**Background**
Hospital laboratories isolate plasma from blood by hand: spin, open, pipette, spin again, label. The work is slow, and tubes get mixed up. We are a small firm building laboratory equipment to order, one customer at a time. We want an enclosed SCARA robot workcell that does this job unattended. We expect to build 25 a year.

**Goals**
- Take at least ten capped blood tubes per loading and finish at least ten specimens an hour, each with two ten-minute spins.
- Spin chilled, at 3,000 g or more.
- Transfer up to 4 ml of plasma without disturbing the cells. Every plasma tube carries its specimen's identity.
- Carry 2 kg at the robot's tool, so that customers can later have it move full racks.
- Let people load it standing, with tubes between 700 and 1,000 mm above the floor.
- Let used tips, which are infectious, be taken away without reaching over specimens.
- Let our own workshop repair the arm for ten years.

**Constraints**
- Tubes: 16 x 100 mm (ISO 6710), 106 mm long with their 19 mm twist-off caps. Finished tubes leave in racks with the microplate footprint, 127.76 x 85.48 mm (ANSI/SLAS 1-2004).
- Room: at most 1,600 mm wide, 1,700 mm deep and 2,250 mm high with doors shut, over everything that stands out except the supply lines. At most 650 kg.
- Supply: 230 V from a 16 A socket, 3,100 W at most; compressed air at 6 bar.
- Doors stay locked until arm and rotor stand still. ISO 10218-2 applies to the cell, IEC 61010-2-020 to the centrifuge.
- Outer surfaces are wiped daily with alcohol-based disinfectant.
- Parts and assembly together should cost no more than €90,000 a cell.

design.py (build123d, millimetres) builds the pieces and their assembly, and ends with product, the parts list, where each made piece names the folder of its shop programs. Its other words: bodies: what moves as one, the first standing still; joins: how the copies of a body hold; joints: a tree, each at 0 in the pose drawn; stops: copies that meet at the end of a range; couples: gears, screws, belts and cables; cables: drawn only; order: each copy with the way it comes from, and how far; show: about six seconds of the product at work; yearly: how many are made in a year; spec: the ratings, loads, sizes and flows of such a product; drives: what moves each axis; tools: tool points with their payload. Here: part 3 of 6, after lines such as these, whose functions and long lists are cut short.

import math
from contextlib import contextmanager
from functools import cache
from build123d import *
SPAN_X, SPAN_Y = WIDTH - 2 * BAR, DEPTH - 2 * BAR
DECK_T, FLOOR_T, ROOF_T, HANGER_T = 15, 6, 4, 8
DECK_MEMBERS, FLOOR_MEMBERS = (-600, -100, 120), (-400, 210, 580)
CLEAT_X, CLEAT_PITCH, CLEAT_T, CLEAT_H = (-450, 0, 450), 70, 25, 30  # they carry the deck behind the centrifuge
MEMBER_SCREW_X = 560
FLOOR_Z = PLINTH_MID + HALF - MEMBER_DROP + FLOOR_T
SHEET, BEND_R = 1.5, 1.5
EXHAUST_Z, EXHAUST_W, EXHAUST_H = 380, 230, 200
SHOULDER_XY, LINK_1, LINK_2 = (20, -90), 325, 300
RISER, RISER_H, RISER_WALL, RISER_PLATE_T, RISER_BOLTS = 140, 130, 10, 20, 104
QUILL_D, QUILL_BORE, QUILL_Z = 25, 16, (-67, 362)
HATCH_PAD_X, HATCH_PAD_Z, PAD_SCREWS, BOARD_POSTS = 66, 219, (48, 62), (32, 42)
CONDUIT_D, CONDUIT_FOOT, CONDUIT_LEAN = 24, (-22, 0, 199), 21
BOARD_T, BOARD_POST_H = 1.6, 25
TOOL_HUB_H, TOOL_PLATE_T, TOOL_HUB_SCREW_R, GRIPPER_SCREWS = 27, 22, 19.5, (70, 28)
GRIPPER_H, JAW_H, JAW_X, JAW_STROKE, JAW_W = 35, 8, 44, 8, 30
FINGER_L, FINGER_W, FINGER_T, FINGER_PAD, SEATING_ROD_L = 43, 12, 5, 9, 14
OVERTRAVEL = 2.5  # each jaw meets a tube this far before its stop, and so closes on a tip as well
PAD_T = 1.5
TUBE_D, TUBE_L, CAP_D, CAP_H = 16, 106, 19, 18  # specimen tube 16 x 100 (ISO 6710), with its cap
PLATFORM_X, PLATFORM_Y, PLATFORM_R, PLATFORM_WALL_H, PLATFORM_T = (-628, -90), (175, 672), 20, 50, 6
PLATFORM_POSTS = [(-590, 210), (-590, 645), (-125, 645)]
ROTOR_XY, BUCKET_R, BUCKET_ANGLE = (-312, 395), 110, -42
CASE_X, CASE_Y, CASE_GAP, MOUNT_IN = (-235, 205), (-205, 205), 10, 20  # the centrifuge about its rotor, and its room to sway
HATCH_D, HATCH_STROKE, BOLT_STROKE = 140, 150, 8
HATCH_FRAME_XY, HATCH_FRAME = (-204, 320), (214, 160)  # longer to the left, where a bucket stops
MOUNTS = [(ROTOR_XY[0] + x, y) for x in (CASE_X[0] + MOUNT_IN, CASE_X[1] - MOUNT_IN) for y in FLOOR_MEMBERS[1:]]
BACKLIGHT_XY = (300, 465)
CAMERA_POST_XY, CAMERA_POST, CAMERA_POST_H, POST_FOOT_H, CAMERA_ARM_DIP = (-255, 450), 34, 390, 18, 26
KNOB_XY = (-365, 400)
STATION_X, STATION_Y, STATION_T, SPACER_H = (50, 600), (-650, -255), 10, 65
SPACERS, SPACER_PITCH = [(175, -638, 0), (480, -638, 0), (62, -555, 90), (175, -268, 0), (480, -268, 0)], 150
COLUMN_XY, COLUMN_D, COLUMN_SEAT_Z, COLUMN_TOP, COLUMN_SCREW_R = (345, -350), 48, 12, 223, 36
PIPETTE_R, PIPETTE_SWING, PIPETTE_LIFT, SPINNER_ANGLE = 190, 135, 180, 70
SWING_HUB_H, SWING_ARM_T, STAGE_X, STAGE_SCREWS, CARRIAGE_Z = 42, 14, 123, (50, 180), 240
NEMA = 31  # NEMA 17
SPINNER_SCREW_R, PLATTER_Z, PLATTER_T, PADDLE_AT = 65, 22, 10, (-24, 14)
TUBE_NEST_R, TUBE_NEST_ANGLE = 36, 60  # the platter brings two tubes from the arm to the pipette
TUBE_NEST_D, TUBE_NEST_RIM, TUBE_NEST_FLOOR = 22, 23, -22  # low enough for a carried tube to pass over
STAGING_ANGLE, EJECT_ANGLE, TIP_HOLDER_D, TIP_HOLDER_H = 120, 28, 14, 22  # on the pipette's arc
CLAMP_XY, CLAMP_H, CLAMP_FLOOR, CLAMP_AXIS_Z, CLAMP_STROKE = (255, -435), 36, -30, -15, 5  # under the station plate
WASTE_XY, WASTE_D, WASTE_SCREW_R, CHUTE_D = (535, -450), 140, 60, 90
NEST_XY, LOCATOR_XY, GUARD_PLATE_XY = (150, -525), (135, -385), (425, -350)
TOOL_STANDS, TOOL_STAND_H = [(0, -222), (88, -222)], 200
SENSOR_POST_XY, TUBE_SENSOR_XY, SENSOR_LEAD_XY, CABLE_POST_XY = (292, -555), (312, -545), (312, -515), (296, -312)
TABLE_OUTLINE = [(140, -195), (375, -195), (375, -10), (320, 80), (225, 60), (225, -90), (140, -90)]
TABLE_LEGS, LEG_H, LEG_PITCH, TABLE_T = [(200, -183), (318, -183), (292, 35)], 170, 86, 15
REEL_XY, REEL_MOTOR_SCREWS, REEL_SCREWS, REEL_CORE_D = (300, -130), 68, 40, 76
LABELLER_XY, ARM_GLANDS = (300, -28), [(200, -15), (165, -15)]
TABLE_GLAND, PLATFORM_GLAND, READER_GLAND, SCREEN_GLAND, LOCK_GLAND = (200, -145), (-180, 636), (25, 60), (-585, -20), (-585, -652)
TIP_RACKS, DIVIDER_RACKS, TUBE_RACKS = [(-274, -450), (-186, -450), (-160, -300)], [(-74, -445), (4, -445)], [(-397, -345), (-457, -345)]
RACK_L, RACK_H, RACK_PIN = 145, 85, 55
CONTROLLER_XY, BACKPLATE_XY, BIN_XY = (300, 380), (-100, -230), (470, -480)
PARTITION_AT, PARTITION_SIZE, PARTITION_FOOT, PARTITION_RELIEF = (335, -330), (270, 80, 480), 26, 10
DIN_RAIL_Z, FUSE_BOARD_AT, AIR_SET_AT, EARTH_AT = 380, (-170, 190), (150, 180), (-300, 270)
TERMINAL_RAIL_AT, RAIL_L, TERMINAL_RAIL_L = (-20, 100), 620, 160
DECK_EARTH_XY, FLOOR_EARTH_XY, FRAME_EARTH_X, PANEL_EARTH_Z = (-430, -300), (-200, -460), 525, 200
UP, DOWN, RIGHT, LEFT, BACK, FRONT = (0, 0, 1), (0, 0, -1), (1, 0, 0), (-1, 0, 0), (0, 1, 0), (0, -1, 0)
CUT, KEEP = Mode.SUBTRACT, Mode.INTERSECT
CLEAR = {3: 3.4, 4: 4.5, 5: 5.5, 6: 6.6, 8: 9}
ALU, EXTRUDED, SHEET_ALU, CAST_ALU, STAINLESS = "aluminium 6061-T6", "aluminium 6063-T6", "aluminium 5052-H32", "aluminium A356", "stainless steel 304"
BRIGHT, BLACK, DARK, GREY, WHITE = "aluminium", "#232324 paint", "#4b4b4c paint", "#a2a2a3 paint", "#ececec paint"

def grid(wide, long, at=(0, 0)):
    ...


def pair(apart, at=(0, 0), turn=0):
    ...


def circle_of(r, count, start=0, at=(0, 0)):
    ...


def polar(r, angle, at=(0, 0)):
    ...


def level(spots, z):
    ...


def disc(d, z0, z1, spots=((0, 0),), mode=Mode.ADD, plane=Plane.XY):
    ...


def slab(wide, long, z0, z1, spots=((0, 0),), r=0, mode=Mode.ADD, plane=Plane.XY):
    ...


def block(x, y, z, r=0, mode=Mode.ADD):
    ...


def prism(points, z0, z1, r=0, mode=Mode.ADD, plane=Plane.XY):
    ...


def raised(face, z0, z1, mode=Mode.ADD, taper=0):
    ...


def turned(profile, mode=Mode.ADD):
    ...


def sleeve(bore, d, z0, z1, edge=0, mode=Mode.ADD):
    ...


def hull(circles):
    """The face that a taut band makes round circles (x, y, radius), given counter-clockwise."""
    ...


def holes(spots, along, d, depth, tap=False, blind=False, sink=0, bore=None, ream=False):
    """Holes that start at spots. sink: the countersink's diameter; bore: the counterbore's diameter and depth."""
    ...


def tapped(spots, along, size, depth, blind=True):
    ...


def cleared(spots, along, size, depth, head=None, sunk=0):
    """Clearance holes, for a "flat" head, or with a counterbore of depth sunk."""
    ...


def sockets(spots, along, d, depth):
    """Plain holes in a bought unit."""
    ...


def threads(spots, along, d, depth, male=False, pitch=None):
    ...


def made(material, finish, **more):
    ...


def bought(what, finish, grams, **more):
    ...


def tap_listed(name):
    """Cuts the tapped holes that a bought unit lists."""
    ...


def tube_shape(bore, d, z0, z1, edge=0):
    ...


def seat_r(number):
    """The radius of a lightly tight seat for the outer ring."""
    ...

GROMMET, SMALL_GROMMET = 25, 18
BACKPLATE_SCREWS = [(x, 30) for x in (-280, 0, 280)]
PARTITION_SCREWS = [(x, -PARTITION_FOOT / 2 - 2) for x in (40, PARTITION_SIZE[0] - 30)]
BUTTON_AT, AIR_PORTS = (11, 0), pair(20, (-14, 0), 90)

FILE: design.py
@made(SHEET_ALU, WHITE)
def make_connector_plate():
    with BuildPart() as p:
        slab(60, 76, 0, 3, r=5)
        disc(16.3, 0, 3, [BUTTON_AT], CUT)  # 16 mm panel device
        cleared(level(grid(*PAD_SCREWS), 3), DOWN, 3, 3)
        tapped(level(grid(*BOARD_POSTS), 3), DOWN, 3, 3, blind=False)
        tapped(level(AIR_PORTS, 3), DOWN, 5, 3, blind=False)
    return p.part


@bought("lighted push button 16 mm, 24 V (brake release)", "#606062 plastic", 12, threads=threads([(0, 0, 0)], DOWN, 16, 12, True, pitch=1))
def make_brake_button():
    with BuildPart() as p:
        turned([(0, -18), (7, -18, 0.5), (7, -12), (8, -12), (8, 0), (11, 0), (11, 5), (14, 5), (14, 12, 1.5), (0, 12)])
    return p.part


@bought("round lock nut M16 x 1", "zinc steel", 3, threads=threads([(0, 0, 0)], UP, 16, 4, pitch=1))
def make_button_nut():
    return tube_shape(16, 20, 0, 4)


@bought("push-in air fitting M5, 4 mm", "zinc steel", 5, threads=threads([(0, 0, 0)], DOWN, 5, 3, True))
def make_air_fitting():  # a spare port, with no hose behind it
    with BuildPart() as p:
        turned([(1, -3), (2.5, -3), (2.5, 0), (5, 0), (5, 9, 1), (2, 9), (2, 2), (1, 2)])
    return p.part


ARM_BOARD = (40, 50)


def bare_board(size, posts):
    with BuildPart() as p:
        slab(*size, 0, BOARD_T)
        disc(3.2, 0, BOARD_T, posts, CUT)
    return p.part


@made("FR4", "green")
def make_arm_board():  # brake release and lamp
    return bare_board(ARM_BOARD, grid(*BOARD_POSTS))


@bought("conduit gland M25 with ribbed boot", "black plastic", 45, threads=threads([(0, 0, 0)], DOWN, 25, 13, True))
def make_conduit_gland():
    ribs = [point for z in range(30, 96, 11) for point in ((13, z), (16, z + 3), (16, z + 6), (13, z + 8))]
    with BuildPart() as p:
        turned([(5, -13), (12.5, -13), (12.5, 0), (21, 0), (21, 18), (16, 27), *ribs, (13, 100), (CONDUIT_D / 2 + 0.1, 100), (CONDUIT_D / 2 + 0.1, 10), (5, 10)])
    return p.part


@bought("swivel fitting M18 x 1 for conduit 24", "black plastic", 20, threads=threads([(0, 0, 0)], DOWN, 18, 14, True, pitch=1))
def make_conduit_swivel():
    with BuildPart() as p:
        turned([(6, -14), (9, -14, 0.5), (9, 0), (13.5, 0), (13.5, 14), (CONDUIT_D / 2 + 0.1, 14), (CONDUIT_D / 2 + 0.1, 3), (6, 3)])
    return p.part


# ================================================================ gripper
TOOL_SET_Z, FINGER_SCREWS = 14, pair(12, (JAW_X - 12, 0))


@made(ALU, BRIGHT)
def make_tool_hub():  # also the quill's lower stop
    with BuildPart() as p:
        turned([(QUILL_D / 2 + 0.02, 0, 0.5), (26, 0, 0.5), (26, TOOL_HUB_H - 6), (21, TOOL_HUB_H), (QUILL_D / 2 + 0.02, TOOL_HUB_H, 0.5)])
        tapped(level(circle_of(TOOL_HUB_SCREW_R, 4, 45), 0), UP, 4, 10)
        tapped([(26, 0, TOOL_SET_Z)], LEFT, 6, 15, blind=False)
    return p.part


@made(ALU, "#9a9a9b paint")
def make_tool_plate():
    with BuildPart() as p:
        turned([(QUILL_BORE / 2, 0, 0.5), (50, 0, 4), (50, TOOL_PLATE_T, 1), (QUILL_BORE / 2, TOOL_PLATE_T, 0.5)])
        cleared(level(circle_of(TOOL_HUB_SCREW_R, 4, 45), 0), UP, 4, TOOL_PLATE_T, sunk=10)
        cleared(level(grid(*GRIPPER_SCREWS), TOOL_PLATE_T), DOWN, 4, TOOL_PLATE_T, sunk=5)
    return p.part


GRIPPER = "parallel gripper with servo motor, 24 V 30 W, 2 x 8 mm, 200 N, spring-closed"
JAW_L, GRIPPER_PLUG_H = 24, 12


@bought(GRIPPER, "#2c2c2e paint", 480, threads=threads(level(grid(*GRIPPER_SCREWS), GRIPPER_H), DOWN, 4, 10) + threads([(0, 0, 0)], UP, 6, 10))
def make_gripper_case():
    with BuildPart() as p:
        slab(108, 46, 0, GRIPPER_H, r=5)
        slots = pair(2 * (JAW_X - JAW_L / 2) + JAW_STROKE)
        slab(JAW_L + JAW_STROKE, 10.06, 0, 4, slots, mode=CUT)
        slab(JAW_L + JAW_STROKE, 18.06, 4, 9.06, slots, mode=CUT)
        disc(10, GRIPPER_H, GRIPPER_H + GRIPPER_PLUG_H)  # keyed M8 plug
        tap_listed("Gripper case")
    return p.part


@bought(GRIPPER, "steel", 45, threads=threads(level(FINGER_SCREWS, -JAW_H), UP, 4, 10))
def make_gripper_jaw():
    span = (JAW_X - JAW_L, JAW_X)
    with BuildPart() as p:
        block(span, (-JAW_W / 2, JAW_W / 2), (-JAW_H, -0.03))
        block(span, (-5, 5), (-0.03, 4.03))
        block(span, (-9, 9), (4.03, 9.03))
        tap_listed("Gripper jaw")
    return p.part


PAD_AXIS = (TUBE_D / 2 - OVERTRAVEL - CAP_D / 2, 0)  # the pad is curved to fit a cap


@made(ALU, BRIGHT)
def make_finger():
    """Slim enough to pass between the caps in a rack; its pad takes a tube under the cap, or the cap itself."""
    seat = TUBE_D / 2 - OVERTRAVEL
    tip, inside, outside, foot, pad = seat - 0.5, seat + 2, seat + 7, -JAW_H - FINGER_T, FINGER_PAD - FINGER_L
    with BuildPart() as p:
        outline = [(JAW_X, -JAW_H), (inside, -JAW_H), (inside, pad), (tip, pad), (tip, -FINGER_L), (outside, -FINGER_L), (outside, foot), (JAW_X, foot)]
        prism(outline, -FINGER_W / 2, FINGER_W / 2, plane=Plane.XZ)
        fillet([p.edges().sort_by_distance((x, 0, z))[0] for x, z in ((inside, pad), (outside, foot), (outside, -FINGER_L))], 2.1)
        disc(CAP_D + 2 * PAD_T, -FINGER_L, pad + 2, [PAD_AXIS], CUT)
        cleared(level(FINGER_SCREWS, foot), UP, 4, FINGER_T, "flat")
    return p.part


@bought("grip pad 12 x 9 x 1.5, for bonding", "black rubber", 0.2, material="rubber NBR")
def make_finger_pad():
    z = (-FINGER_L, FINGER_PAD - FINGER_L)
    with BuildPart() as p:
        disc(CAP_D + 2 * PAD_T, *z, [PAD_AXIS])
        disc(CAP_D, *z, [PAD_AXIS], CUT)
        block((0, CAP_D), (-FINGER_W / 2, FINGER_W / 2), z, mode=KEEP)
    return p.part


@bought("spring plunger M6 with pad (tube seating rod)", "stainless steel", 12, threads=threads([(0, 0, 0)], UP, 6, 8, True))
def make_seating_rod():
    with BuildPart() as p:
        turned([(0, 8), (3, 8, 0.6), (3, 0), (6, 0), (6, -6), (3, -6), (3, 3 - SEATING_ROD_L), (7, 3 - SEATING_ROD_L), (7, -SEATING_ROD_L, 1), (0, -SEATING_ROD_L)])
    return p.part


# ================================================================ deck and platform
DECK_SCREWS = [(side * MEMBER_SCREW_X, y) for y in DECK_MEMBERS for side in (-1, 1)]
SPACER_SCREWS = [spot for x, y, turn in SPACERS for spot in pair(SPACER_PITCH, (x, y), turn)]
LEG_SCREWS = [spot for leg in TABLE_LEGS for spot in pair(LEG_PITCH, leg)]
RACK_PINS = [spot for rack in TIP_RACKS + DIVIDER_RACKS + TUBE_RACKS for spot in pair(2 * RACK_PIN, rack, 90)]
CLEAT_SCREWS, BACKLIGHT_SCREWS = [(x, SPAN_Y / 2 - CLEAT_T / 2) for x in CLEAT_X], pair(36, BACKLIGHT_XY, 90)
HATCH_XY, BACKLIGHT_GLAND = polar(BUCKET_R, BUCKET_ANGLE, ROTOR_XY), (BACKLIGHT_XY[0] + 34, BACKLIGHT_XY[1] + 50)
LABELLER_SCREWS = pair(100, LABELLER_XY)
TOOL_STAND_SCREWS = [spot for stand in TOOL_STANDS for spot in pair(22, stand, 90)]
DECK_GROMMETS = ARM_GLANDS + [TABLE_GLAND, PLATFORM_GLAND, READER_GLAND, SCREEN_GLAND, LOCK_GLAND, BACKLIGHT_GLAND]
SPINNER_XY = polar(PIPETTE_R, -SPINNER_ANGLE, COLUMN_XY)
STAGING_XY, TIP_HOLDER_XY, EJECT_XY = (polar(PIPETTE_R, -angle, COLUMN_XY) for angle in (STAGING_ANGLE, PIPETTE_SWING, EJECT_ANGLE))


@made(ALU, GREY)
def make_deck():
    with BuildPart() as p:
        slab(SPAN_X - 1, SPAN_Y - 1, 0, DECK_T, r=2)
        well = [(mid + low - CASE_GAP, mid + high + CASE_GAP) for mid, (low, high) in zip(ROTOR_XY, (CASE_X, CASE_Y))]
        block(*well, (0, DECK_T), 20, CUT)  # the centrifuge rises through here into the platform, and is lifted out this way
        disc(CHUTE_D + 4, 0, DECK_T, [WASTE_XY], CUT)
        disc(GROMMET, 0, DECK_T, DECK_GROMMETS, CUT)
        slab(90, 90, 0, DECK_T, [COLUMN_XY], 10, CUT)
        cleared(level(DECK_SCREWS + CLEAT_SCREWS, DECK_T), DOWN, 8, DECK_T, "flat")
        cleared(level(LEG_SCREWS + LABELLER_SCREWS + TOOL_STAND_SCREWS + BACKLIGHT_SCREWS, DECK_T), DOWN, 6, DECK_T)
        cleared(level(grid(RISER_BOLTS, RISER_BOLTS, SHOULDER_XY), DECK_T), DOWN, 8, DECK_T)
        tapped(level(SPACER_SCREWS + PLATFORM_POSTS, DECK_T), DOWN, 6, DECK_T, blind=False)
        tapped([(*DECK_EARTH_XY, 0)], UP, 5, 8)
        holes(level(RACK_PINS, DECK_T), DOWN, 6, DECK_T, ream=True)
    return p.part


HATCH_FRAME_PITCH = [size - 26 for size in HATCH_FRAME]
HATCH_FRAME_SCREWS = grid(*HATCH_FRAME_PITCH, HATCH_FRAME_XY)
POST_FOOT_SCREWS = grid(56, 76, CAMERA_POST_XY)


@made(SHEET_ALU, GREY)
def make_platform_top():
    with BuildPart() as p:
        block(PLATFORM_X, PLATFORM_Y, (0, PLATFORM_T), PLATFORM_R)
        disc(HATCH_D, 0, PLATFORM_T, [HATCH_XY], CUT)
        tapped([(*KNOB_XY, PLATFORM_T)], DOWN, 6, PLATFORM_T, blind=False)
        disc(GROMMET, 0, PLATFORM_T, [PLATFORM_GLAND], CUT)
        cleared(level(PLATFORM_POSTS, PLATFORM_T), DOWN, 6, PLATFORM_T, "flat")
        tapped(level(HATCH_FRAME_SCREWS, PLATFORM_T), DOWN, 3, PLATFORM_T, blind=False)
        tapped(level(POST_FOOT_SCREWS, PLATFORM_T), DOWN, 5, PLATFORM_T, blind=False)
    return p.part


PLATFORM_SKIN = 2


@made(SHEET_ALU, "#78787a paint")
def make_platform_wall():
    (x0, x1), (y0, y1), high = PLATFORM_X, PLATFORM_Y, (0, PLATFORM_WALL_H)
    with BuildPart() as p:
        block((x0, x1), (y0, y1 + 50), high, PLATFORM_R)
        block((x0 + PLATFORM_SKIN, x1 - PLATFORM_SKIN), (y0 + PLATFORM_SKIN, y1 + 48), high, PLATFORM_R - PLATFORM_SKIN, CUT)
        block((x0, x1), (y1 - PLATFORM_R, y1 + 50), high, mode=CUT)
    return p.part


@made(ALU, BRIGHT)
def make_platform_post():
    return tube_shape(8, 16, 0, PLATFORM_WALL_H)


@made(SHEET_ALU, GREY)
def make_hatch_frame():
    with BuildPart() as p:
        slab(*HATCH_FRAME, 0, 4, r=10)
        disc(HATCH_D, 0, 4, [(HATCH_XY[0] - HATCH_FRAME_XY[0], HATCH_XY[1] - HATCH_FRAME_XY[1])], CUT)
        cleared(level(grid(*HATCH_FRAME_PITCH), 4), DOWN, 3, 4, "flat")
    return p.part


@bought("flat knob 36 with stud M6", "stainless steel", 80, threads=threads([(0, 0, 0)], DOWN, 6, 8, True))
def make_platform_knob():
    with BuildPart() as p:
        turned([(0, -8), (3, -8, 0.6), (3, 0), (14, 0), (14, 3), (18, 5), (18, 10, 1.5), (0, 10)])
    return p.part


# ================================================================ centrifuge
CENTRIFUGE = "chilled robotic centrifuge with indexing servo motor, safe torque off and standstill monitor, swing-out rotor and bolted hatch, 230 V 1100 W, 4700 rpm, 4300 g"
MOUNT_H, CENTRIFUGE_H, CASE_CORNER, BOWL_D, BOWL_Z, LID_T = 70, 605, 70, 384, 449, 14
TRUNNION_Z, TRUNNION_D, BUCKET_W, BUCKET_DEEP, POCKET_R = 85, 10, 76, 65, 17  # swung out, a tube's foot runs on a radius of 175
HATCH_SIZE, HATCH_T, HATCH_Z, BOLT_X, BOLT_W, BOLT_L, BOLT_BITE = (166, 156), 6, CENTRIFUGE_H - 9, 60, 8, 40, 6
CENTRIFUGE_Z, LOADING_PORT = FLOOR_Z + MOUNT_H, polar(BUCKET_R, BUCKET_ANGLE)


@bought("rubber mount 50 x 70, M8 male-female", "black rubber", 210, material="steel", threads=threads([(0, 0, 0)], DOWN, 8, 16, True) + threads([(0, 0, MOUNT_H)], DOWN, 8, 12))
def make_rubber_mount():
    with BuildPart() as p:
        turned([(0, -16), (4, -16, 0.8), (4, 0), (25, 0), (25, 3), (23, MOUNT_H / 2), (25, MOUNT_H - 3), (25, MOUNT_H), (4, MOUNT_H), (4, MOUNT_H - 12), (0, MOUNT_H - 12)])
    return p.part


def bolt_bar(play=0):
    """About the middle of the port."""
    tip, half = HATCH_SIZE[1] / 2 - BOLT_BITE, BOLT_W / 2 + play
    block((BOLT_X - half, BOLT_X + half), (tip - play, tip + BOLT_L), (0, HATCH_T), mode=CUT if play else Mode.ADD)


@bought(CENTRIFUGE, "#d8d8d8 paint", 80000)
def make_centrifuge_case():
    (x0, x1), (y0, y1), cut = CASE_X, CASE_Y, CASE_CORNER
    feet = [(x - ROTOR_XY[0], y - ROTOR_XY[1]) for x, y in MOUNTS]
    with BuildPart() as way:
        slab(HATCH_SIZE[0] + HATCH_STROKE + 0.1, HATCH_SIZE[1] + 0.1, -0.05, HATCH_T + 0.05, [(-HATCH_STROKE / 2, 0)], 12)
        slab(BOLT_W + 0.1, 2 * (BOLT_L - BOLT_BITE + BOLT_STROKE) + 0.1, -0.05, HATCH_T + 0.05, [(BOLT_X, HATCH_SIZE[1] / 2)])
        sleeve(HATCH_D + 6, HATCH_D + 12, -3, 0)
        disc(HATCH_D, -LID_T, LID_T)
    with BuildPart() as p:
        block(CASE_X, CASE_Y, (0, 8), 10)
        prism([(x0 + cut, y0), (x1 - cut, y0), (x1, y0 + cut), (x1, y1 - cut), (x1 - cut, y1), (x0 + cut, y1), (x0, y1 - cut), (x0, y0 + cut)], 8, CENTRIFUGE_H)
        disc(BOWL_D, BOWL_Z, CENTRIFUGE_H - LID_T, mode=CUT)
        add(way.part.moved(Pos(*LOADING_PORT, HATCH_Z)), mode=CUT)
        disc(30.06, BOWL_Z - 30, BOWL_Z, mode=CUT)
        disc(90.06, BOWL_Z - 160, BOWL_Z - 30, mode=CUT)
        slab(250, 10, x0, x0 + 10, [(0, z) for z in range(40, 281, 20)], mode=CUT, plane=Plane.YZ)  # air comes in behind the vent plate
        slab(EXHAUST_W - 10, 10, -y1, 10 - y1, [(0, EXHAUST_Z - CENTRIFUGE_Z + up) for up in range(-90, 91, 20)], mode=CUT, plane=Plane.XZ)
        sockets(level(feet, 0), UP, CLEAR[8], 8)
    return p.part


@bought(CENTRIFUGE, BRIGHT, 5000)
def make_centrifuge_rotor():
    fork = BUCKET_W / 2 + 0.1
    with BuildPart() as p:
        turned([(0, -159.97), (45, -159.97), (45, -30.03), (15, -30.03), (15, TRUNNION_Z - 25), (40, TRUNNION_Z - 25), (40, TRUNNION_Z + 18, 5), (0, TRUNNION_Z + 18)])
        disc(2 * BUCKET_R + 40, TRUNNION_Z - 8, TRUNNION_Z + 8)
        with Locations((0, 0, TRUNNION_Z)), PolarLocations(BUCKET_R, 4):
            Box(BUCKET_R, 2 * fork, 20, mode=CUT)
            with Locations((0, fork, 0), (0, -fork, 0)):
                Cylinder(TRUNNION_D / 2, 10, rotation=(90, 0, 0))
    return p.part


@bought(CENTRIFUGE, BRIGHT, 500)
def make_centrifuge_bucket():
    """Hangs on its trunnions, and swings level as the rotor runs up."""
    with BuildPart() as p:
        slab(60, BUCKET_W, -BUCKET_DEEP - 5, 1, r=20)
        for ear in ((-BUCKET_W / 2, 6 - BUCKET_W / 2), (BUCKET_W / 2 - 6, BUCKET_W / 2)):
            disc(TRUNNION_D + 8, *ear, plane=Plane.XZ)
            disc(TRUNNION_D + 0.06, *ear, mode=CUT, plane=Plane.XZ)
        disc(TUBE_D + 0.5, -BUCKET_DEEP, 1, circle_of(POCKET_R, 4, 45), CUT)
    return p.part


@bought(CENTRIFUGE, GREY, 1200)
def make_hatch():
    with BuildPart() as p:
        slab(*HATCH_SIZE, 0, HATCH_T, r=12)
        bolt_bar(0.05)
    return p.part


@bought(CENTRIFUGE, "steel", 15)
def make_hatch_bolt():  # a spring shoots it; its magnet draws it only while the rotor stands still
    with BuildPart() as p:
        bolt_bar()
    return p.part


@bought(CENTRIFUGE, "black rubber", 5, material="rubber EPDM")
def make_hatch_seal():
    return tube_shape(HATCH_D + 6.6, HATCH_D + 11.4, -3, 0.4)


@bought("foam ring 144 x 168 x 13, self-adhesive", "#a2a2a3 rubber", 8, material="EPDM foam")
def make_port_gasket():  # closes the gap between the centrifuge's lid and the platform
    return tube_shape(HATCH_D + 4, HATCH_D + 28, 0, 13)


# ================================================================ camera and code reader
@made(ALU, BRIGHT)
def make_post_foot():
    with BuildPart() as p:
        slab(78, 98, 0, 8, r=6)
        slab(44, 52, 8, POST_FOOT_H, r=6)
        cleared(level(grid(56, 76), 8), DOWN, 5, 8, "flat")
        cleared(level(pair(18), 0), UP, 5, POST_FOOT_H, "flat")
    return p.part


BRACKET_SCREWS, BRACKET_UP, ARM_SCREWS = pair(110, turn=90), 306, pair(30, (52, 22), 90)


@made(ALU, BRIGHT)
def make_camera_post():
    with BuildPart() as p:
        slab(CAMERA_POST, CAMERA_POST, 0, CAMERA_POST_H, r=3)
        tapped(level(pair(18), 0), UP, 5, 14)
        tapped([(x, -CAMERA_POST / 2, BRACKET_UP + z) for x, z in BRACKET_SCREWS], BACK, 5, 12)
    return p.part


@made(ALU, BRIGHT)
def make_camera_bracket():
    with BuildPart() as p:
        block((-17, 75), (-80, 80), (0, 10), 4)
        cleared(level(BRACKET_SCREWS + ARM_SCREWS + grid(22, 124, (50, 0)), 10), DOWN, 5, 10)  # the last four holes are spare
    return p.part


CAMERA_AT = polar(230, -CAMERA_ARM_DIP, (52, 22))


@made(ALU, WHITE)
def make_camera_arm():
    with BuildPart() as p:
        raised(hull([(52, 22, 27), (*CAMERA_AT, 27)]), 0, 10)
        tapped(level(ARM_SCREWS, 10), DOWN, 5, 10, blind=False)
        cleared(level(pair(24, CAMERA_AT, -CAMERA_ARM_DIP), 10), DOWN, 4, 10)
    return p.part


@bought("colour camera with lens and ring light, 24 V 5 W", BLACK, 220, threads=threads(level(pair(24), 0), DOWN, 4, 8))
def make_camera():
    with BuildPart() as p:
        slab(44, 44, -44, 0, r=4)
        disc(32, 22, 34, [(0, -22)], plane=Plane.YZ)
        tap_listed("Camera")
    return p.part


@bought("LED backlight 60 x 150 on a foot, 24 V 4 W", BLACK, 420, threads=threads(level(pair(36, turn=90), 0), UP, 6, 14))
def make_backlight():  # the arm holds a spun tube between it and the camera, which finds the plasma's boundary
    with BuildPart() as p:
        slab(22, 60, 0, 240, r=3)
        block((-11, -10), (-25, 25), (85, 235), mode=CUT)
        tap_listed("Backlight")
    return p.part


READER_AT = (-14, 98)


@made(ALU, BRIGHT)
def make_reader_stand():
    with BuildPart() as p:
        prism([(-32, 0), (32, 0), (32, 118), (-28, 118), (-32, 60), (-58, 60), (-58, 26), (-32, 18)], 0, 12, 3)
        tapped([(x, 0, 6) for x, _ in pair(44)], BACK, 4, 12)
        cleared(level(pair(24, READER_AT, 45), 0), UP, 4, 12)
    return p.part


READER = "code reader, 24 V 4 W"


@bought(READER, "#b8b8ba paint", 170, threads=threads(level(pair(24), 0), UP, 4, 8))
def make_code_reader():
    with BuildPart() as p:
        slab(50, 54, 0, 28, r=4)
        tap_listed("Code reader")
    return p.part


@bought(READER, "#3a3a3b plastic", 20)
def make_reader_window():
    with BuildPart() as p:
        block((-47, -25), (-26, 26), (0, 28), 3)
    return p.part


@made(ALU, "#8a8a8c paint")
def make_tool_stand():
    """One of two uprights in whose saddles a spare gripper is laid by hand."""
    side = [(20, 0), (20, TOOL_STAND_H - 40), (32, TOOL_STAND_H - 20), (32, TOOL_STAND_H), (23.5, TOOL_STAND_H), (23.5, TOOL_STAND_H - 8)]
    with BuildPart() as p:
        prism(side + [(-x, y) for x, y in side[::-1]], -6, 6, 2)
        tapped(level(pair(22), 0), BACK, 6, 14)
    return p.part

# ================================================================ labeller
@made(ALU, "#8a8a8c paint")
def make_table_top():
    with BuildPart() as p:
        prism(TABLE_OUTLINE, 0, TABLE_T, 8)
        disc(64, 0, TABLE_T, [REEL_XY], CUT)
        slab(40, 16, 0, TABLE_T, [(LABELLER_XY[0] - 15, LABELLER_XY[1] - 15)], 7, CUT)  # leads the labels down
        slab(100, 30, 0, TABLE_T, [(LABELLER_XY[0] + 74, LABELLER_XY[1])], 8, CUT)  # lets the fingers bring a tube over the labeller
        cleared(level(LEG_SCREWS, TABLE_T), DOWN, 6, TABLE_T, "flat")
        cleared(level(grid(REEL_MOTOR_SCREWS, REEL_MOTOR_SCREWS, REEL_XY), TABLE_T), DOWN, 4, TABLE_T, "flat")
    return p.part


@made(ALU, "#8a8a8c paint")
def make_table_leg():
    with BuildPart() as p:
        block((-55, 55), (0, LEG_H), (-TABLE_T / 2, TABLE_T / 2), 1)
        slab(34, 90, -TABLE_T, TABLE_T, [(0, 80)], 6, CUT)
        tapped(level(pair(LEG_PITCH), 0), BACK, 6, 14)
        tapped(level(pair(LEG_PITCH, (0, LEG_H)), 0), FRONT, 6, 14)
    return p.part


REEL_MOTOR, REEL_Z = "servo gearmotor with flange output, 24 V 40 W, 0.5 N m", TABLE_T + 2
CORE_GRIPS, CORE_GRIP_Z, LABELLER_H, LABELLER_POCKET = (30, 150, 270), 8, 140, (50, 0, 95)


@bought(REEL_MOTOR, DARK, 900, threads=threads(level(grid(REEL_MOTOR_SCREWS, REEL_MOTOR_SCREWS), 0), DOWN, 4, 12))
def make_reel_motor():
    with BuildPart() as p:
        slab(82, 82, -14, 0, r=6)
        slab(62, 62, -105, -14, r=8)
        disc(30.06, -10, 0, mode=CUT)
        disc(44.06, -60, -10, mode=CUT)
        tap_listed("Reel motor")
    return p.part


@bought(REEL_MOTOR, "stainless steel", 400, threads=threads(level(pair(REEL_SCREWS), REEL_Z), DOWN, 4, 11))
def make_reel_spindle():
    with BuildPart() as p:
        turned([(0, -59.97), (22, -59.97), (22, -10.03), (15, -10.03), (15, 1), (30, 1), (30, REEL_Z, 1), (0, REEL_Z)])
        tap_listed("Reel spindle")
    return p.part


@made(ALU, BRIGHT)
def make_reel_flange():
    with BuildPart() as p:
        turned([(0, 0), (65, 0, 0.5), (65, 4, 0.5), (REEL_CORE_D / 2, 4), (REEL_CORE_D / 2, 12, 1), (0, 12)])  # for a 3 inch core
        cleared(level(pair(REEL_SCREWS), 12), DOWN, 4, 12, "flat")
        for angle in CORE_GRIPS:
            tapped([(*polar(REEL_CORE_D / 2, angle), CORE_GRIP_Z)], (*polar(-1, angle), 0), 4, 11)
    return p.part


PLUNGER, PLUNGER_BALL_R, PLUNGER_BALL_IN = "ball plunger M4 x 9, 14 N", 1.25, 1.15


@bought(PLUNGER, "stainless steel", 0.7, threads=threads([(0, 0, 0)], DOWN, 4, 9, True))
def make_core_plunger():  # three drive the roll by its core
    with BuildPart() as p:
        turned([(0, -9), (2, -9, 0.4), (2, 0, 0.4), (0, 0)])
        with Locations((0, 0, -PLUNGER_BALL_IN)):
            Sphere(PLUNGER_BALL_R, mode=CUT)
    return p.part


@bought(PLUNGER, "stainless steel", 0.06)
def make_plunger_ball():  # the core has pushed it in by 0.7 against its spring
    with BuildPart() as p:
        with Locations((0, 0, -PLUNGER_BALL_IN)):
            Sphere(PLUNGER_BALL_R)
    return p.part


@bought("roll of tube labels, 126 x 24 on a 3 inch core", "#c9c9c6 plastic", 190, material="card", prop=True)
def make_label_roll():
    return tube_shape(REEL_CORE_D + 0.2, 126, 0, 24)


@bought("tube labeller with printer, 24 V 60 W", "#6a6a6c paint", 2800, threads=threads(level(pair(100), 0), UP, 6, 14))
def make_labeller():
    with BuildPart() as p:
        slab(128, 86, 0, LABELLER_H, r=6)
        sockets([LABELLER_POCKET], UP, TUBE_D + 0.6, LABELLER_H)  # the cap stands above the table
        tap_listed("Labeller")
    return p.part


# ================================================================ pipetting station
STAGING_SCREWS = pair(60, (STAGING_XY[0], STAGING_XY[1] - 15), 90)
GUARD_PLATE_SCREWS = pair(130, GUARD_PLATE_XY, 90)


@made(ALU, "#9c9c9e paint")
def make_station_plate():
    with BuildPart() as p:
        block(STATION_X, STATION_Y, (0, STATION_T), 12)
        disc(CHUTE_D + 0.4, 0, STATION_T, [WASTE_XY], CUT)
        disc(22.3, 0, STATION_T, [SPINNER_XY], CUT)
        disc(SMALL_GROMMET, 0, STATION_T, [SENSOR_LEAD_XY], CUT)
        holes([(*TIP_HOLDER_XY, STATION_T)], DOWN, TIP_HOLDER_D, STATION_T, ream=True)
        holes([(*CLAMP_XY, STATION_T)], DOWN, TUBE_D + 0.5, STATION_T, sink=20)
        cleared([(CLAMP_XY[0] + x, CLAMP_XY[1] + y, STATION_T) for x, y in CLAMP_SCREWS], DOWN, 4, STATION_T, "flat")
        holes(level([CABLE_POST_XY, COLUMN_XY], STATION_T), DOWN, 22.05, STATION_T, ream=True)
        cleared(level(SPACER_SCREWS, STATION_T), DOWN, 6, STATION_T, "flat")
        cleared(level(grid(NEMA, NEMA, COLUMN_XY) + grid(NEMA, NEMA, SPINNER_XY), STATION_T), DOWN, 3, STATION_T, "flat")
        cleared(level(STAGING_SCREWS + GUARD_PLATE_SCREWS + circle_of(SPINNER_SCREW_R, 3, 90, SPINNER_XY) + [SENSOR_POST_XY, TUBE_SENSOR_XY], STATION_T), DOWN, 4, STATION_T)
        fixings = circle_of(COLUMN_SCREW_R, 4, 0, COLUMN_XY) + circle_of(WASTE_SCREW_R, 3, 180, WASTE_XY) + pair(100, LOCATOR_XY) + pair(30, NEST_XY)
        tapped(level(fixings, STATION_T), DOWN, 4, STATION_T, blind=False)
    return p.part


@made(ALU, BRIGHT)
def make_spacer_block():
    with BuildPart() as p:
        slab(SPACER_PITCH + 40, 20, 0, SPACER_H)
        cleared(level(pair(SPACER_PITCH), SPACER_H), DOWN, 6, SPACER_H)
    return p.part


def nema_case(name, length, shaft):
    with BuildPart() as p:
        slab(42, 42, -length, 0, r=4)
        disc(22, 0, 2)
        disc(shaft + 0.06, -6, 2, mode=CUT)
        disc(20.06, -36, -6, mode=CUT)
        tap_listed(name)
    return p.part


def nema_shaft(d, length):
    with BuildPart() as p:
        turned([(0, -35.97), (10, -35.97), (10, -6.03), (d / 2, -6.03), (d / 2, length, 0.4), (0, length)])
        block((d / 2 - 0.5, d), (-d, d), (8, length), mode=CUT)
    return p.part


SWING_MOTOR, SPINNER_MOTOR = "servo gearmotor NEMA 17, 24 V 30 W, 50 to 1, 4 N m, with multi-turn absolute encoder", "stepper motor NEMA 17 with absolute encoder, 24 V 1.5 A, 0.4 N m"
NEMA_THREADS = threads(level(grid(NEMA, NEMA), 0), DOWN, 3, 7.5)


@bought(SWING_MOTOR, BLACK, 600, threads=NEMA_THREADS)
def make_swing_motor():
    return nema_case("Swing motor", 95, 8)


@bought(SWING_MOTOR, "steel", 90)
def make_swing_output():
    return nema_shaft(8, 25)


@bought(SPINNER_MOTOR, BLACK, 320, threads=NEMA_THREADS)
def make_spinner_motor():
    return nema_case("Spinner motor", 58, 5)


@bought(SPINNER_MOTOR, "steel", 70)
def make_spinner_output():
    return nema_shaft(5, 33)


COLUMN_FOOT_H, SWING_SET_ANGLE, SWING_SET_Z = 43, 45, 7.5


@made(ALU, BRIGHT)
def make_column_foot():
    with BuildPart() as p:
        turned([(8, -4), (11, -4, 0.5), (11, 0), (44, 0, 0.5), (44, COLUMN_FOOT_H, 3), (COLUMN_D / 2 + 0.03, COLUMN_FOOT_H, 0.5), (COLUMN_D / 2 + 0.03, COLUMN_SEAT_Z), (15, COLUMN_SEAT_Z), (15, 2), (8, 2)])  # its spigot and the motor's share one hole
        cleared(level(circle_of(COLUMN_SCREW_R, 4), COLUMN_FOOT_H), DOWN, 4, COLUMN_FOOT_H, sunk=6)
        tapped([(*polar(44, 135), 30)], (*polar(-1, 135), 0), 6, 22, blind=False)
        holes([(*polar(44, SWING_SET_ANGLE), SWING_SET_Z)], (*polar(-1, SWING_SET_ANGLE), 0), 6, 31)  # reaches the shaft's set screw
    return p.part


@made(ALU, BRIGHT)
def make_column():
    top, seat = COLUMN_TOP - COLUMN_SEAT_Z, seat_r("6804")
    with BuildPart() as p:
        turned([(seat, 0, 0.4), (COLUMN_D / 2, 0, 0.5), (COLUMN_D / 2, top, 0.5), (seat, top, 0.4), (seat, top - 7), (14, top - 7), (14, 7), (seat, 7)])
    return p.part


SWING_SHAFT_D, SWING_SHAFT_Z, HUB_SCREWS = 19.98, (3, COLUMN_TOP + 2 + SWING_HUB_H - 8), pair(11)


@made("stainless steel 303", "stainless steel")
def make_swing_shaft():  # each bearing slides over a relieved end and is pressed the last 7 to its shoulder
    (low, high), end, seat, body = SWING_SHAFT_Z, SWING_SHAFT_D / 2, 10.004, 11.5
    with BuildPart() as p:
        turned([(0, low), (end, low, 0.5), (end, COLUMN_SEAT_Z - 1), (seat, COLUMN_SEAT_Z), (seat, COLUMN_SEAT_Z + 7), (body, COLUMN_SEAT_Z + 7),
                (body, COLUMN_TOP - 7), (seat, COLUMN_TOP - 7), (seat, COLUMN_TOP), (end, COLUMN_TOP + 1), (end, high, 0.5), (0, high)])
        holes([(0, 0, low)], UP, 8.02, 14, blind=True, ream=True)
        tapped([(*polar(end, SWING_SET_ANGLE), SWING_SET_Z)], (*polar(-1, SWING_SET_ANGLE), 0), 5, 7.5, blind=False)
        tapped(level(HUB_SCREWS, high), DOWN, 4, 10)
    return p.part


@bought("shim ring 20 x 23.5 x 2", "steel", 2)
def make_shim_ring():
    return tube_shape(20.1, 23.5, 0, 2)


HEAD_BRACKET_SCREWS, HUB_RECESS, HUB_RECESS_TURN = pair(44, (STAGE_X - 6, 0), 90), (16, 32), 45


@made(ALU, BRIGHT)
def make_swing_arm():
    with BuildPart() as p:
        raised(hull([(0, 0, 28), (STAGE_X - 5, -33, 5), (STAGE_X - 5, 33, 5)]), 0, SWING_ARM_T)
        disc(56, 0, SWING_HUB_H)
        slab(*HUB_RECESS, 24, 29, [(0, SWING_HUB_H / 2)], 6, CUT, Plane.XZ.rotated((0, 0, -HUB_RECESS_TURN)))
        disc(SWING_SHAFT_D + 0.04, 0, SWING_HUB_H - 8, mode=CUT)
        cleared(level(HUB_SCREWS, SWING_HUB_H), DOWN, 4, 8, "flat")  # the second link passes over
        cleared(level(HEAD_BRACKET_SCREWS, SWING_ARM_T), DOWN, 5, SWING_ARM_T)
    return p.part


STAGE_HOLES = grid(STAGE_SCREWS[0], STAGE_SCREWS[1], (0, 120))
RIB_SCREW_Z = (25, 75)


@made(ALU, BRIGHT)
def make_head_bracket():
    with BuildPart() as p:
        prism([(-38, 0), (38, 0), (38, 170), (33, 176), (33, 236), (-33, 236), (-33, 176), (-38, 170)], 0, 12, 2)
        tapped([(x, 0, 6) for x, _ in pair(44)], BACK, 5, 13)
        cleared(level(STAGE_HOLES, 0), UP, 4, 12, "flat")
        cleared([(0, z, 12) for z in RIB_SCREW_Z], DOWN, 4, 12, "flat")
    return p.part


@made(ALU, BRIGHT)
def make_head_rib():
    with BuildPart() as p:
        prism([(0, 0), (0, 150), (-4, 150), (-36, 0)], -5, 5, 1)
        tapped([(0, z, 0) for z in RIB_SCREW_Z], LEFT, 4, 10)
    return p.part


LIFT_STAGE = "linear stage with servo motor, absolute encoder, brake and ball screw, stroke 180, 24 V 30 W"


@bought(LIFT_STAGE, "#333334 paint", 1300, threads=threads(level(STAGE_HOLES, 0), UP, 4, 11))
def make_pipette_stage():
    with BuildPart() as p:
        block((-48, 48), (-32, 286), (0, 30), 4)
        with BuildPart(mode=Mode.PRIVATE) as way:
            slab(PIPETTE_LIFT + 70, 14.1, 25, 30)
            slab(PIPETTE_LIFT + 70, 24.1, 16.95, 25.05)
        add(way.part.moved(Pos(0, CARRIAGE_Z - PIPETTE_LIFT / 2) * Rot(0, 0, 90)), mode=CUT)
        block((-30, 30), (286, 292), (4, 26), 2)
        slab(26, 6, -48, -46, [(262, 15)], 2.5, CUT, Plane.YZ)
        slab(76, 2, 0, 1, [(0, 274)], mode=CUT)
        sockets([(-48, y, 24) for y in (-20, 80, 236)], RIGHT, 5, 2)
        tap_listed("Pipette stage")
    return p.part


def t_slot(length):
    slab(length, 14, -5, 0)
    slab(length, 24, -13, -5)


@bought(LIFT_STAGE, "#333334 paint", 150, threads=threads(level(pair(50), 8), DOWN, 4, 10))
def make_pipette_carriage():
    with BuildPart() as p:
        slab(70, 14, 0, 1)
        slab(70, 44, 0.05, 8, r=2)
        t_slot(70)
        tap_listed("Pipette carriage")
    return p.part


PUMP = "piston pipetting pump 5 ml with tip ejector, 24 V 12 W"
PUMP_T, PROBE_OUT = 42, PIPETTE_R - STAGE_X - 38


@bought(PUMP, "#333334 paint", 520)
def make_pipette_pump():
    with BuildPart() as p:
        block((-160, 48), (-24, 24), (0, PUMP_T), 4)
        slab(36, 8, -24, -22, [(14, 26)], 3, CUT, Plane.XZ)
        sockets([(x, 24, 8) for x in (-152, 40)], FRONT, 5, 2)
        slab(60, 8, PUMP_T - 2, PUMP_T, [(0, 15), (0, -15)], 3, CUT)
        cleared(level(pair(50), PUMP_T), DOWN, 4, PUMP_T, sunk=5)
    return p.part


@bought(PUMP, "#8a8a8c paint", 20)
def make_pipette_probe():
    with BuildPart() as p:
        turned([(0.8, -82), (2, -82), (5, -70), (5, 0), (0.8, 0)])
    return p.part


@made(ALU, BRIGHT)
def make_cable_post():
    return tube_shape(18, 22, 0, COLUMN_TOP + STATION_T)


SPINNER_BASE_H, NEST_WELL = 12, (2 * TUBE_NEST_R - TUBE_NEST_D - 2, 2 * TUBE_NEST_R + TUBE_NEST_D + 2, 2)  # the nests run in a well: its two diameters and its floor


@made(ALU, BRIGHT)
def make_spinner_base():
    with BuildPart() as p:
        turned([(16.5, 0), (77.5, 0, 0.5), (77.5, SPINNER_BASE_H, 2), (seat_r("6805"), SPINNER_BASE_H, 0.4), (seat_r("6805"), SPINNER_BASE_H - 7), (16.5, SPINNER_BASE_H - 7)])
        sleeve(*NEST_WELL, SPINNER_BASE_H, mode=CUT)
        tapped(level(circle_of(SPINNER_SCREW_R, 3, 90), 0), UP, 4, SPINNER_BASE_H, blind=False)  # screwed from below, as the platter covers them
    return p.part


PLATTER_TOP, PADDLE_SCREWS, TUBE_NESTS = PLATTER_Z + PLATTER_T, pair(14, PADDLE_AT), circle_of(TUBE_NEST_R, 2, TUBE_NEST_ANGLE)
NEST_BORE = TUBE_D + 0.5
NEST_SEAT_Z = TUBE_NEST_FLOOR - 0.3 * NEST_BORE + TUBE_D / 2 * (math.hypot(1, 0.6) - 1)  # where a round foot lies in the drill's cone


@made(ALU, BRIGHT)
def make_platter():
    with BuildPart() as p:
        turned([(0, 3), (12.505, 3, 0.5), (12.505, SPINNER_BASE_H), (14.2, SPINNER_BASE_H), (14.2, PLATTER_Z), (72.5, PLATTER_Z, 0.5), (72.5, PLATTER_TOP, 1), (0, PLATTER_TOP)])
        holes([(0, 0, PLATTER_TOP)], DOWN, 5.02, PLATTER_TOP - 3, ream=True)
        holes(level(TUBE_NESTS, PLATTER_TOP), DOWN, TUBE_NEST_D, PLATTER_T, ream=True)
        tapped([(14.2, 0, 17)], LEFT, 4, 12.7, blind=False)
        cleared(level(PADDLE_SCREWS, PLATTER_Z), UP, 3, PLATTER_T, "flat")
    return p.part


@made("stainless steel 303", "stainless steel")
def make_tube_nest():  # guides a tube over 40, and centres its round foot in a cone
    seat, bottom = TUBE_NEST_D / 2 + 0.03, TUBE_NEST_FLOOR - 6.5
    with BuildPart() as p:
        turned([(0, bottom), (seat - 0.2, bottom, 0.5), (seat - 0.2, -PLATTER_T), (seat, 1 - PLATTER_T), (seat, 0), (13, 0), (13, TUBE_NEST_RIM, 0.5), (0, TUBE_NEST_RIM)])
        holes([(0, 0, TUBE_NEST_RIM)], DOWN, NEST_BORE, TUBE_NEST_RIM - TUBE_NEST_FLOOR, blind=True, sink=NEST_BORE + 3)
    return p.part


@made("stainless steel 303", "stainless steel")
def make_tip_holder():  # the arm sets a tip on its rim, and the pipette picks it up
    seat = TIP_HOLDER_D / 2 + 0.025
    with BuildPart() as p:
        turned([(0, -9), (seat, -9, 0.5), (seat, 0), (10, 0), (10, TIP_HOLDER_H, 1), (0, TIP_HOLDER_H)])
        holes([(0, 0, TIP_HOLDER_H)], DOWN, 10.5, TIP_HOLDER_H + 9, sink=11.3)
    return p.part


CLAMP_FACE, CLAMP_SCREWS, CYLINDER_SCREWS = 22, pair(32, turn=90), pair(26)


@made(ALU, BRIGHT)
def make_clamp_block():  # holds a tube while the arm twists its cap off
    with BuildPart() as p:
        slab(2 * CLAMP_FACE, 46, -CLAMP_H, 0, r=3)
        holes([(0, 0, 0)], DOWN, TUBE_D + 0.5, -CLAMP_FLOOR - 1, blind=True)
        tapped(level(CLAMP_SCREWS, 0), DOWN, 4, 12)
        holes([(-CLAMP_FACE, 0, CLAMP_AXIS_Z)], RIGHT, 9, CLAMP_FACE - 4)
        tapped([(-CLAMP_FACE, y, CLAMP_AXIS_Z) for y, _ in CYLINDER_SCREWS], RIGHT, 4, 8)
    return p.part


CLAMP_CYLINDER, CYLINDER_L = "short-stroke air cylinder 16 x 5, spring return, with rubber pad, 6 bar", 24


@bought(CLAMP_CYLINDER, BRIGHT, 50)
def make_clamp_cylinder():
    with BuildPart() as p:
        slab(36, 24, 0, CYLINDER_L, r=3)
        disc(6.06, 0, 5, mode=CUT)
        disc(16.06, 5, 11 + CLAMP_STROKE, mode=CUT)
        sockets(level(CYLINDER_SCREWS, 0), UP, CLEAR[4], CYLINDER_L)
    return p.part


@bought(CLAMP_CYLINDER, "steel", 12)
def make_clamp_rod():
    pad, piston = TUBE_D / 2 + 2 - CLAMP_FACE, 5 + CLAMP_STROKE
    with BuildPart() as p:
        turned([(0, pad), (4, pad, 0.5), (4, pad + 5), (3, pad + 5), (3, piston), (8, piston), (8, piston + 6), (0, piston + 6)])
    return p.part


@made(ALU, "#8a8a8c paint")
def make_backlight_paddle():  # a plain ground behind each nest in turn, against which the tube sensor sees a tube
    with BuildPart() as p:
        prism([(-12, 0), (11, 0), (11, 66), (-18, 66), (-18, 40), (-12, 30)], -4, 4)
        fillet(p.edges().filter_by(Axis.Z).filter_by_position(Axis.Y, 20, 70), 10)
        tapped(level(pair(14), 0), BACK, 3, 8)
    return p.part


@made(ALU, BRIGHT)
def make_waste_collar():
    with BuildPart() as p:
        sleeve(0, WASTE_D, 0, 12, 0.5)
        disc(CHUTE_D + 0.1, 0, 12, mode=CUT)
        cleared(level(circle_of(WASTE_SCREW_R, 3, 180), 12), DOWN, 4, 12, "flat")
        holes([(WASTE_SCREW_R, 0, 12)], DOWN, 6, 12, ream=True)
    return p.part


CHUTE_L = 290


@made(STAINLESS, "stainless steel")
def make_waste_chute():
    return tube_shape(CHUTE_D - 4, CHUTE_D, -CHUTE_L, 0)


LID_GRIP_AT, LID_GRIP_PITCH, EJECT_D = (-18, 8), 48, 18
EJECT_AT = (EJECT_XY[0] - WASTE_XY[0], EJECT_XY[1] - WASTE_XY[1])  # the pipette drops its used tip through here


@made(ALU, BRIGHT)
def make_waste_lid():
    with BuildPart() as p:
        turned([(0, -4), (CHUTE_D / 2 - 0.3, -4, 1), (CHUTE_D / 2 - 0.3, 0), (WASTE_D / 2, 0, 0.5), (WASTE_D / 2, 10, 2), (0, 10)])
        cleared(level(pair(LID_GRIP_PITCH, LID_GRIP_AT, 90), -4), UP, 4, 14, "flat")
        holes([(*EJECT_AT, 10)], DOWN, EJECT_D, 14)
        holes([(WASTE_SCREW_R, 0, 0)], UP, 6.5, 5, blind=True)  # for the pin that clocks it
    return p.part


@made(ALU, BRIGHT)
def make_lid_grip():
    with BuildPart() as p:
        slab(62, 72, 0, 15, r=16)
        tapped(level(pair(LID_GRIP_PITCH, turn=90), 0), UP, 4, 9)
        holes([(EJECT_AT[0] - LID_GRIP_AT[0], EJECT_AT[1] - LID_GRIP_AT[1], 15)], DOWN, EJECT_D, 15)
    return p.part


@made(ALU, BRIGHT)
def make_staging_nest():  # caps wait in its seats while their tubes are open; spent tubes go back to their rack, capped
    with BuildPart() as p:
        sleeve(0, 120, 0, 22, 1)
        holes(level(circle_of(42, 6, 30), 22), DOWN, TUBE_D + 0.5, 22, bore=(CAP_D + 1, 6))
        cleared(level(pair(30), 22), DOWN, 4, 22, sunk=8)
    return p.part


PLATE_SEAT, PLATE_LEAD_IN = (128.4, 86.1), 1.5  # microplate footprint 127.76 x 85.48, ANSI/SLAS 1-2004


def locator_body():
    slab(150, 108, 0, 12, r=6)
    slab(*PLATE_SEAT, 8, 12, mode=CUT)


def plate_seat_reliefs():
    """They clear a plate of any corner radius."""
    disc(10, 8, 12, grid(*[size - 3 for size in PLATE_SEAT]), CUT)


@made("acetal (POM)", "white plastic")
def make_rack_locator():
    with BuildPart() as p:
        locator_body()
        chamfer(p.faces().sort_by(Axis.Z)[-1].inner_wires()[0].edges(), PLATE_LEAD_IN)
        plate_seat_reliefs()
        cleared(level(pair(100), 8), DOWN, 4, 8, "flat")
    return p.part


@made(ALU, "#a8a8aa paint")
def make_staging_block():  # the pipette parks over its drip well
    with BuildPart() as p:
        prism([(-70, 0), (36, 0), (36, 74), (-70, 74)], -22, 22, plane=Plane.YZ)
        fillet(p.edges().filter_by(Axis.X).group_by(Axis.Z)[-1], 20)
        slab(16, 40, -22, 22, [(-44, 36)], 6.5, CUT, Plane.YZ)
        holes([(0, 0, 74)], DOWN, TUBE_D + 1, 50, blind=True)
        holes([(0, -70, z) for z in (24, 46)], BACK, 12, 12, blind=True)
        tapped(level(pair(60, (0, -15), 90), 0), UP, 4, 8)
    return p.part


@made(ALU, BRIGHT)
def make_guard_plate():
    with BuildPart() as p:
        block((-80, 80), (0, 56), (-7.5, 7.5), 3)
        slab(104, 22, -8, 8, [(0, 24)], 5, CUT)
        disc(18, -8, 8, [(x, 60) for x in (-40, 0, 40)], CUT)
        tapped(level(pair(130), 0), BACK, 4, 12)
    return p.part


SENSOR_POST_H = 122


@made("stainless steel 303", "stainless steel")
def make_sensor_post():
    with BuildPart() as p:
        sleeve(0, 10, 0, SENSOR_POST_H)
        tapped([(0, 0, 0)], UP, 4, 9)
        tapped([(0, 0, SENSOR_POST_H)], DOWN, 5, 10)
    return p.part


@bought("optical tube sensor, 24 V", "#3a3a3b plastic", 25, threads=threads([(0, 0, 0)], UP, 4, 9))
def make_tube_sensor():
    with BuildPart() as p:
        slab(18, 22, 0, 62, r=3)
        tap_listed("Tube sensor")
    return p.part


# ================================================================ racks and consumables
def rack_box(wide):
    slab(wide, RACK_L, 0, RACK_H, r=3)
    slab(wide - 6, RACK_L - 6, 8, RACK_H, r=1.5, mode=CUT)
    disc(6.4, 0, 8, pair(2 * RACK_PIN, turn=90), CUT)


TIP_RACK_W, TIP_LEDGE = 86, RACK_H - 8


@made("PA12", "#3f86b8 plastic")
def make_tip_rack():
    with BuildPart() as p:
        rack_box(TIP_RACK_W)
        slab(TIP_RACK_W - 6, 3, 8, TIP_LEDGE, pair(RACK_L - 9, turn=90))
    return p.part


@bought("tray of 25 conductive pipette tips, 5 ml", "#3a3a38 plastic", 100, material="PP", prop=True)
def make_tip_tray():
    with BuildPart() as tip:
        turned([(0, -34), (1.2, -34), (4.8, 0), (6, 4), (6, 66), (5, 66), (5, 36), (0, 36)])  # slim enough to enter a tube
    with BuildPart() as p:
        slab(TIP_RACK_W - 7, RACK_L - 7, 0, 3, r=2)
        with GridLocations(15.5, 30, 5, 5):  # the fingers pass between the rows
            add(tip.part)
    return p.part


@made("PA12", "#25588f plastic")
def make_divider_rack():
    with BuildPart() as p:
        rack_box(76)
        slab(3, RACK_L - 6, 8, 130, [(x, 0) for x in (-26, -8.7, 8.7, 26)])
    return p.part


TUBE_RACK_H, TUBE_GUIDE_Z, TUBE_FLOOR = 126, 86, 24  # the tubes stand so high that the gripper stays above the end walls
TUBE_POCKETS = [(x, y) for y in (-60, -36, -12, 12, 36, 60) for x in (-13, 13)]


@made("PA12", "#2c5f98 plastic")
def make_tube_rack():
    pins, seat = pair(2 * RACK_PIN, turn=90), TUBE_D / 2 + 0.4
    with BuildPart() as p:
        slab(58, 180, 0, TUBE_RACK_H, r=3)
        block((-29, 29), (-82, 82), (TUBE_GUIDE_Z, TUBE_RACK_H), mode=CUT)
        slab(20, 100, -90, 90, [(-12, 100)], 9, CUT, Plane.XZ)
        slab(8, 60, -90, 90, [(12, 116)], 3, CUT, Plane.XZ)
        for z in ((0, TUBE_FLOOR - 3), (TUBE_FLOOR + 7, TUBE_GUIDE_Z - 4)):
            slab(52, 158, *z, r=2, mode=CUT)
        disc(13, 0, TUBE_FLOOR - 3, pins)
        disc(6.4, 0, 8, pins, CUT)
        disc(2 * seat, TUBE_GUIDE_Z - 4, TUBE_GUIDE_Z, TUBE_POCKETS, CUT)
        with Locations(*level(TUBE_POCKETS, TUBE_FLOOR + seat)):
            Sphere(seat, mode=CUT)
    return p.part


def specimen_tube():
    r = TUBE_D / 2
    with BuildPart() as p:
        turned([(0, 0), (r, 0), (r, TUBE_L - CAP_H), (CAP_D / 2, TUBE_L - CAP_H), (CAP_D / 2, TUBE_L, 1.5), (0, TUBE_L)])
        fillet(p.edges().group_by(Axis.Z)[0], r - 0.01)
    return p.part


@bought("capped blood tube 16 x 100, 10 ml", "#45403e plastic", 20, material="PET", prop=True)
def make_blood_tube():
    return specimen_tube()


@bought("capped plasma tube 16 x 100, 10 ml", "#c4c4c4 plastic", 12, material="PP", prop=True)
def make_plasma_tube():
    return specimen_tube()


@bought("lidded box of spare tips", "#3a6ea5 plastic", 220, material="PP", prop=True)
def make_tip_box():
    with BuildPart() as p:
        slab(102, 104, 0, RACK_H - 12, r=3)
        slab(104, 106, RACK_H - 12, RACK_H, r=4)
        chamfer(p.edges().group_by(Axis.Z)[-1], 1.5)
    return p.part


@bought("lined biohazard bin, 24 l, with lid and funnel mouth", "#d8b820 plastic", 1100, material="PP")
def make_waste_bin():
    mouth = [(WASTE_XY[0] - BIN_XY[0], WASTE_XY[1] - BIN_XY[1])]
    with BuildPart() as p:
        slab(260, 240, 0, 400, r=25)
        disc(CHUTE_D + 20, 400, 410, mouth)
        slab(254, 234, 3, 397, r=22, mode=CUT)
        disc(CHUTE_D + 14, 397, 410, mouth, CUT)
    return p.part


@made(STAINLESS, "stainless steel")
def make_waste_partition():  # walls the bin off from the electrics, and locates it under the chute; its short side lets the bin out past the open door
    (wide, deep, high), outer = PARTITION_SIZE, BEND_R + SHEET
    with BuildPart() as p:
        prism([(0, 0), (0, -deep), (SHEET, -deep), (SHEET, -SHEET), (wide, -SHEET), (wide, 0)], outer, high)
        prism([(0, 0), (0, outer + 1), (-SHEET, outer + 1), (-SHEET, SHEET), (-PARTITION_FOOT, SHEET), (-PARTITION_FOOT, 0)], PARTITION_RELIEF, wide, plane=Plane.YZ)
        for corner, r in (((0, 0, high / 2), outer), ((SHEET, -SHEET, high / 2), BEND_R), ((wide / 2, 0, 0), outer), ((wide / 2, -SHEET, SHEET), BEND_R)):
            fillet(p.edges().sort_by_distance(corner)[0], r)
        cleared(level(PARTITION_SCREWS, SHEET), DOWN, 5, SHEET)
    return p.part


# ================================================================ controls
@bought("four-axis robot controller with servo drives and safe torque off, 230 V 1500 W, logic 24 V 3 A", "#d0d0d0 paint", 9000)
def make_robot_controller():
    with BuildPart() as p:
        slab(424, 260, 0, 3, r=5)
        slab(376, 300, 0, 160, r=4)
        slab(6, 90, 148, 150, [(x, 80) for x in range(-160, -19, 14)], mode=CUT, plane=Plane.XZ)
        slab(44, 22, 150, 168, [(x, 80) for x in (30, 90, 150)], 3, plane=Plane.XZ)
        sockets(level(grid(400, 200), 0), UP, CLEAR[5], 3)
    return p.part


BACKPLATE_W, BACKPLATE_H, BACKPLATE_T, BACKPLATE_FOOT, BACKPLATE_BEND_R = 660, 480, 5, 55, 8
DIN_SCREWS, AIR_SCREWS = pair(RAIL_L - 30, (0, DIN_RAIL_Z)) + pair(TERMINAL_RAIL_L - 30, TERMINAL_RAIL_AT), pair(100, AIR_SET_AT)


@made(SHEET_ALU, BRIGHT)
def make_backplate():
    t = BACKPLATE_T
    with BuildPart() as p:
        prism([(0, 0), (BACKPLATE_FOOT, 0), (BACKPLATE_FOOT, t), (t, t), (t, BACKPLATE_H), (0, BACKPLATE_H)], -BACKPLATE_W / 2, BACKPLATE_W / 2, plane=Plane.YZ)
        for corner, r in (((0, 0, 0), BACKPLATE_BEND_R + t), ((0, t, t), BACKPLATE_BEND_R)):
            fillet(p.edges().filter_by(Axis.X).sort_by_distance(corner)[0], r)
        cleared(level(BACKPLATE_SCREWS, t), DOWN, 5, t)
        tapped([(x, 0, z) for x, z in DIN_SCREWS + AIR_SCREWS + [EARTH_AT]], BACK, 5, t, blind=False)
        tapped([(FUSE_BOARD_AT[0] + x, 0, FUSE_BOARD_AT[1] + z) for x, z in FUSE_BOARD_POSTS], BACK, 3, t, blind=False)
    return p.part


def din_rail(length):
    with BuildPart() as p:
        prism([(-17.5, 7.5), (-17.5, 6.5), (-13.5, 6.5), (-13.5, 0), (13.5, 0), (13.5, 6.5), (17.5, 6.5), (17.5, 7.5), (12.5, 7.5), (12.5, 1), (-12.5, 1), (-12.5, 7.5)], -length / 2, length / 2, plane=Plane.YZ)
        disc(CLEAR[5], 0, 1, pair(length - 30), CUT)
    return p.part


@bought("mounting rail 35 x 7.5, 620 long", "zinc steel", 210)
def make_mounting_rail():
    return din_rail(RAIL_L)


@bought("mounting rail 35 x 7.5, 160 long", "zinc steel", 55)
def make_terminal_rail():
    return din_rail(TERMINAL_RAIL_L)


MODULE_SIZES = {"Breakers": (54, 85, 75), "Contactor": (45, 80, 90), "Safety relay": (23, 100, 115), "Power supply": (60, 125, 125),
                "Logic controller": (130, 100, 80), "Station drives": (100, 110, 100), "Computer": (60, 130, 120), "Network switch": (30, 120, 90),
                "Earth terminals": (112, 60, 55), "Mains terminals": (30, 60, 55)}
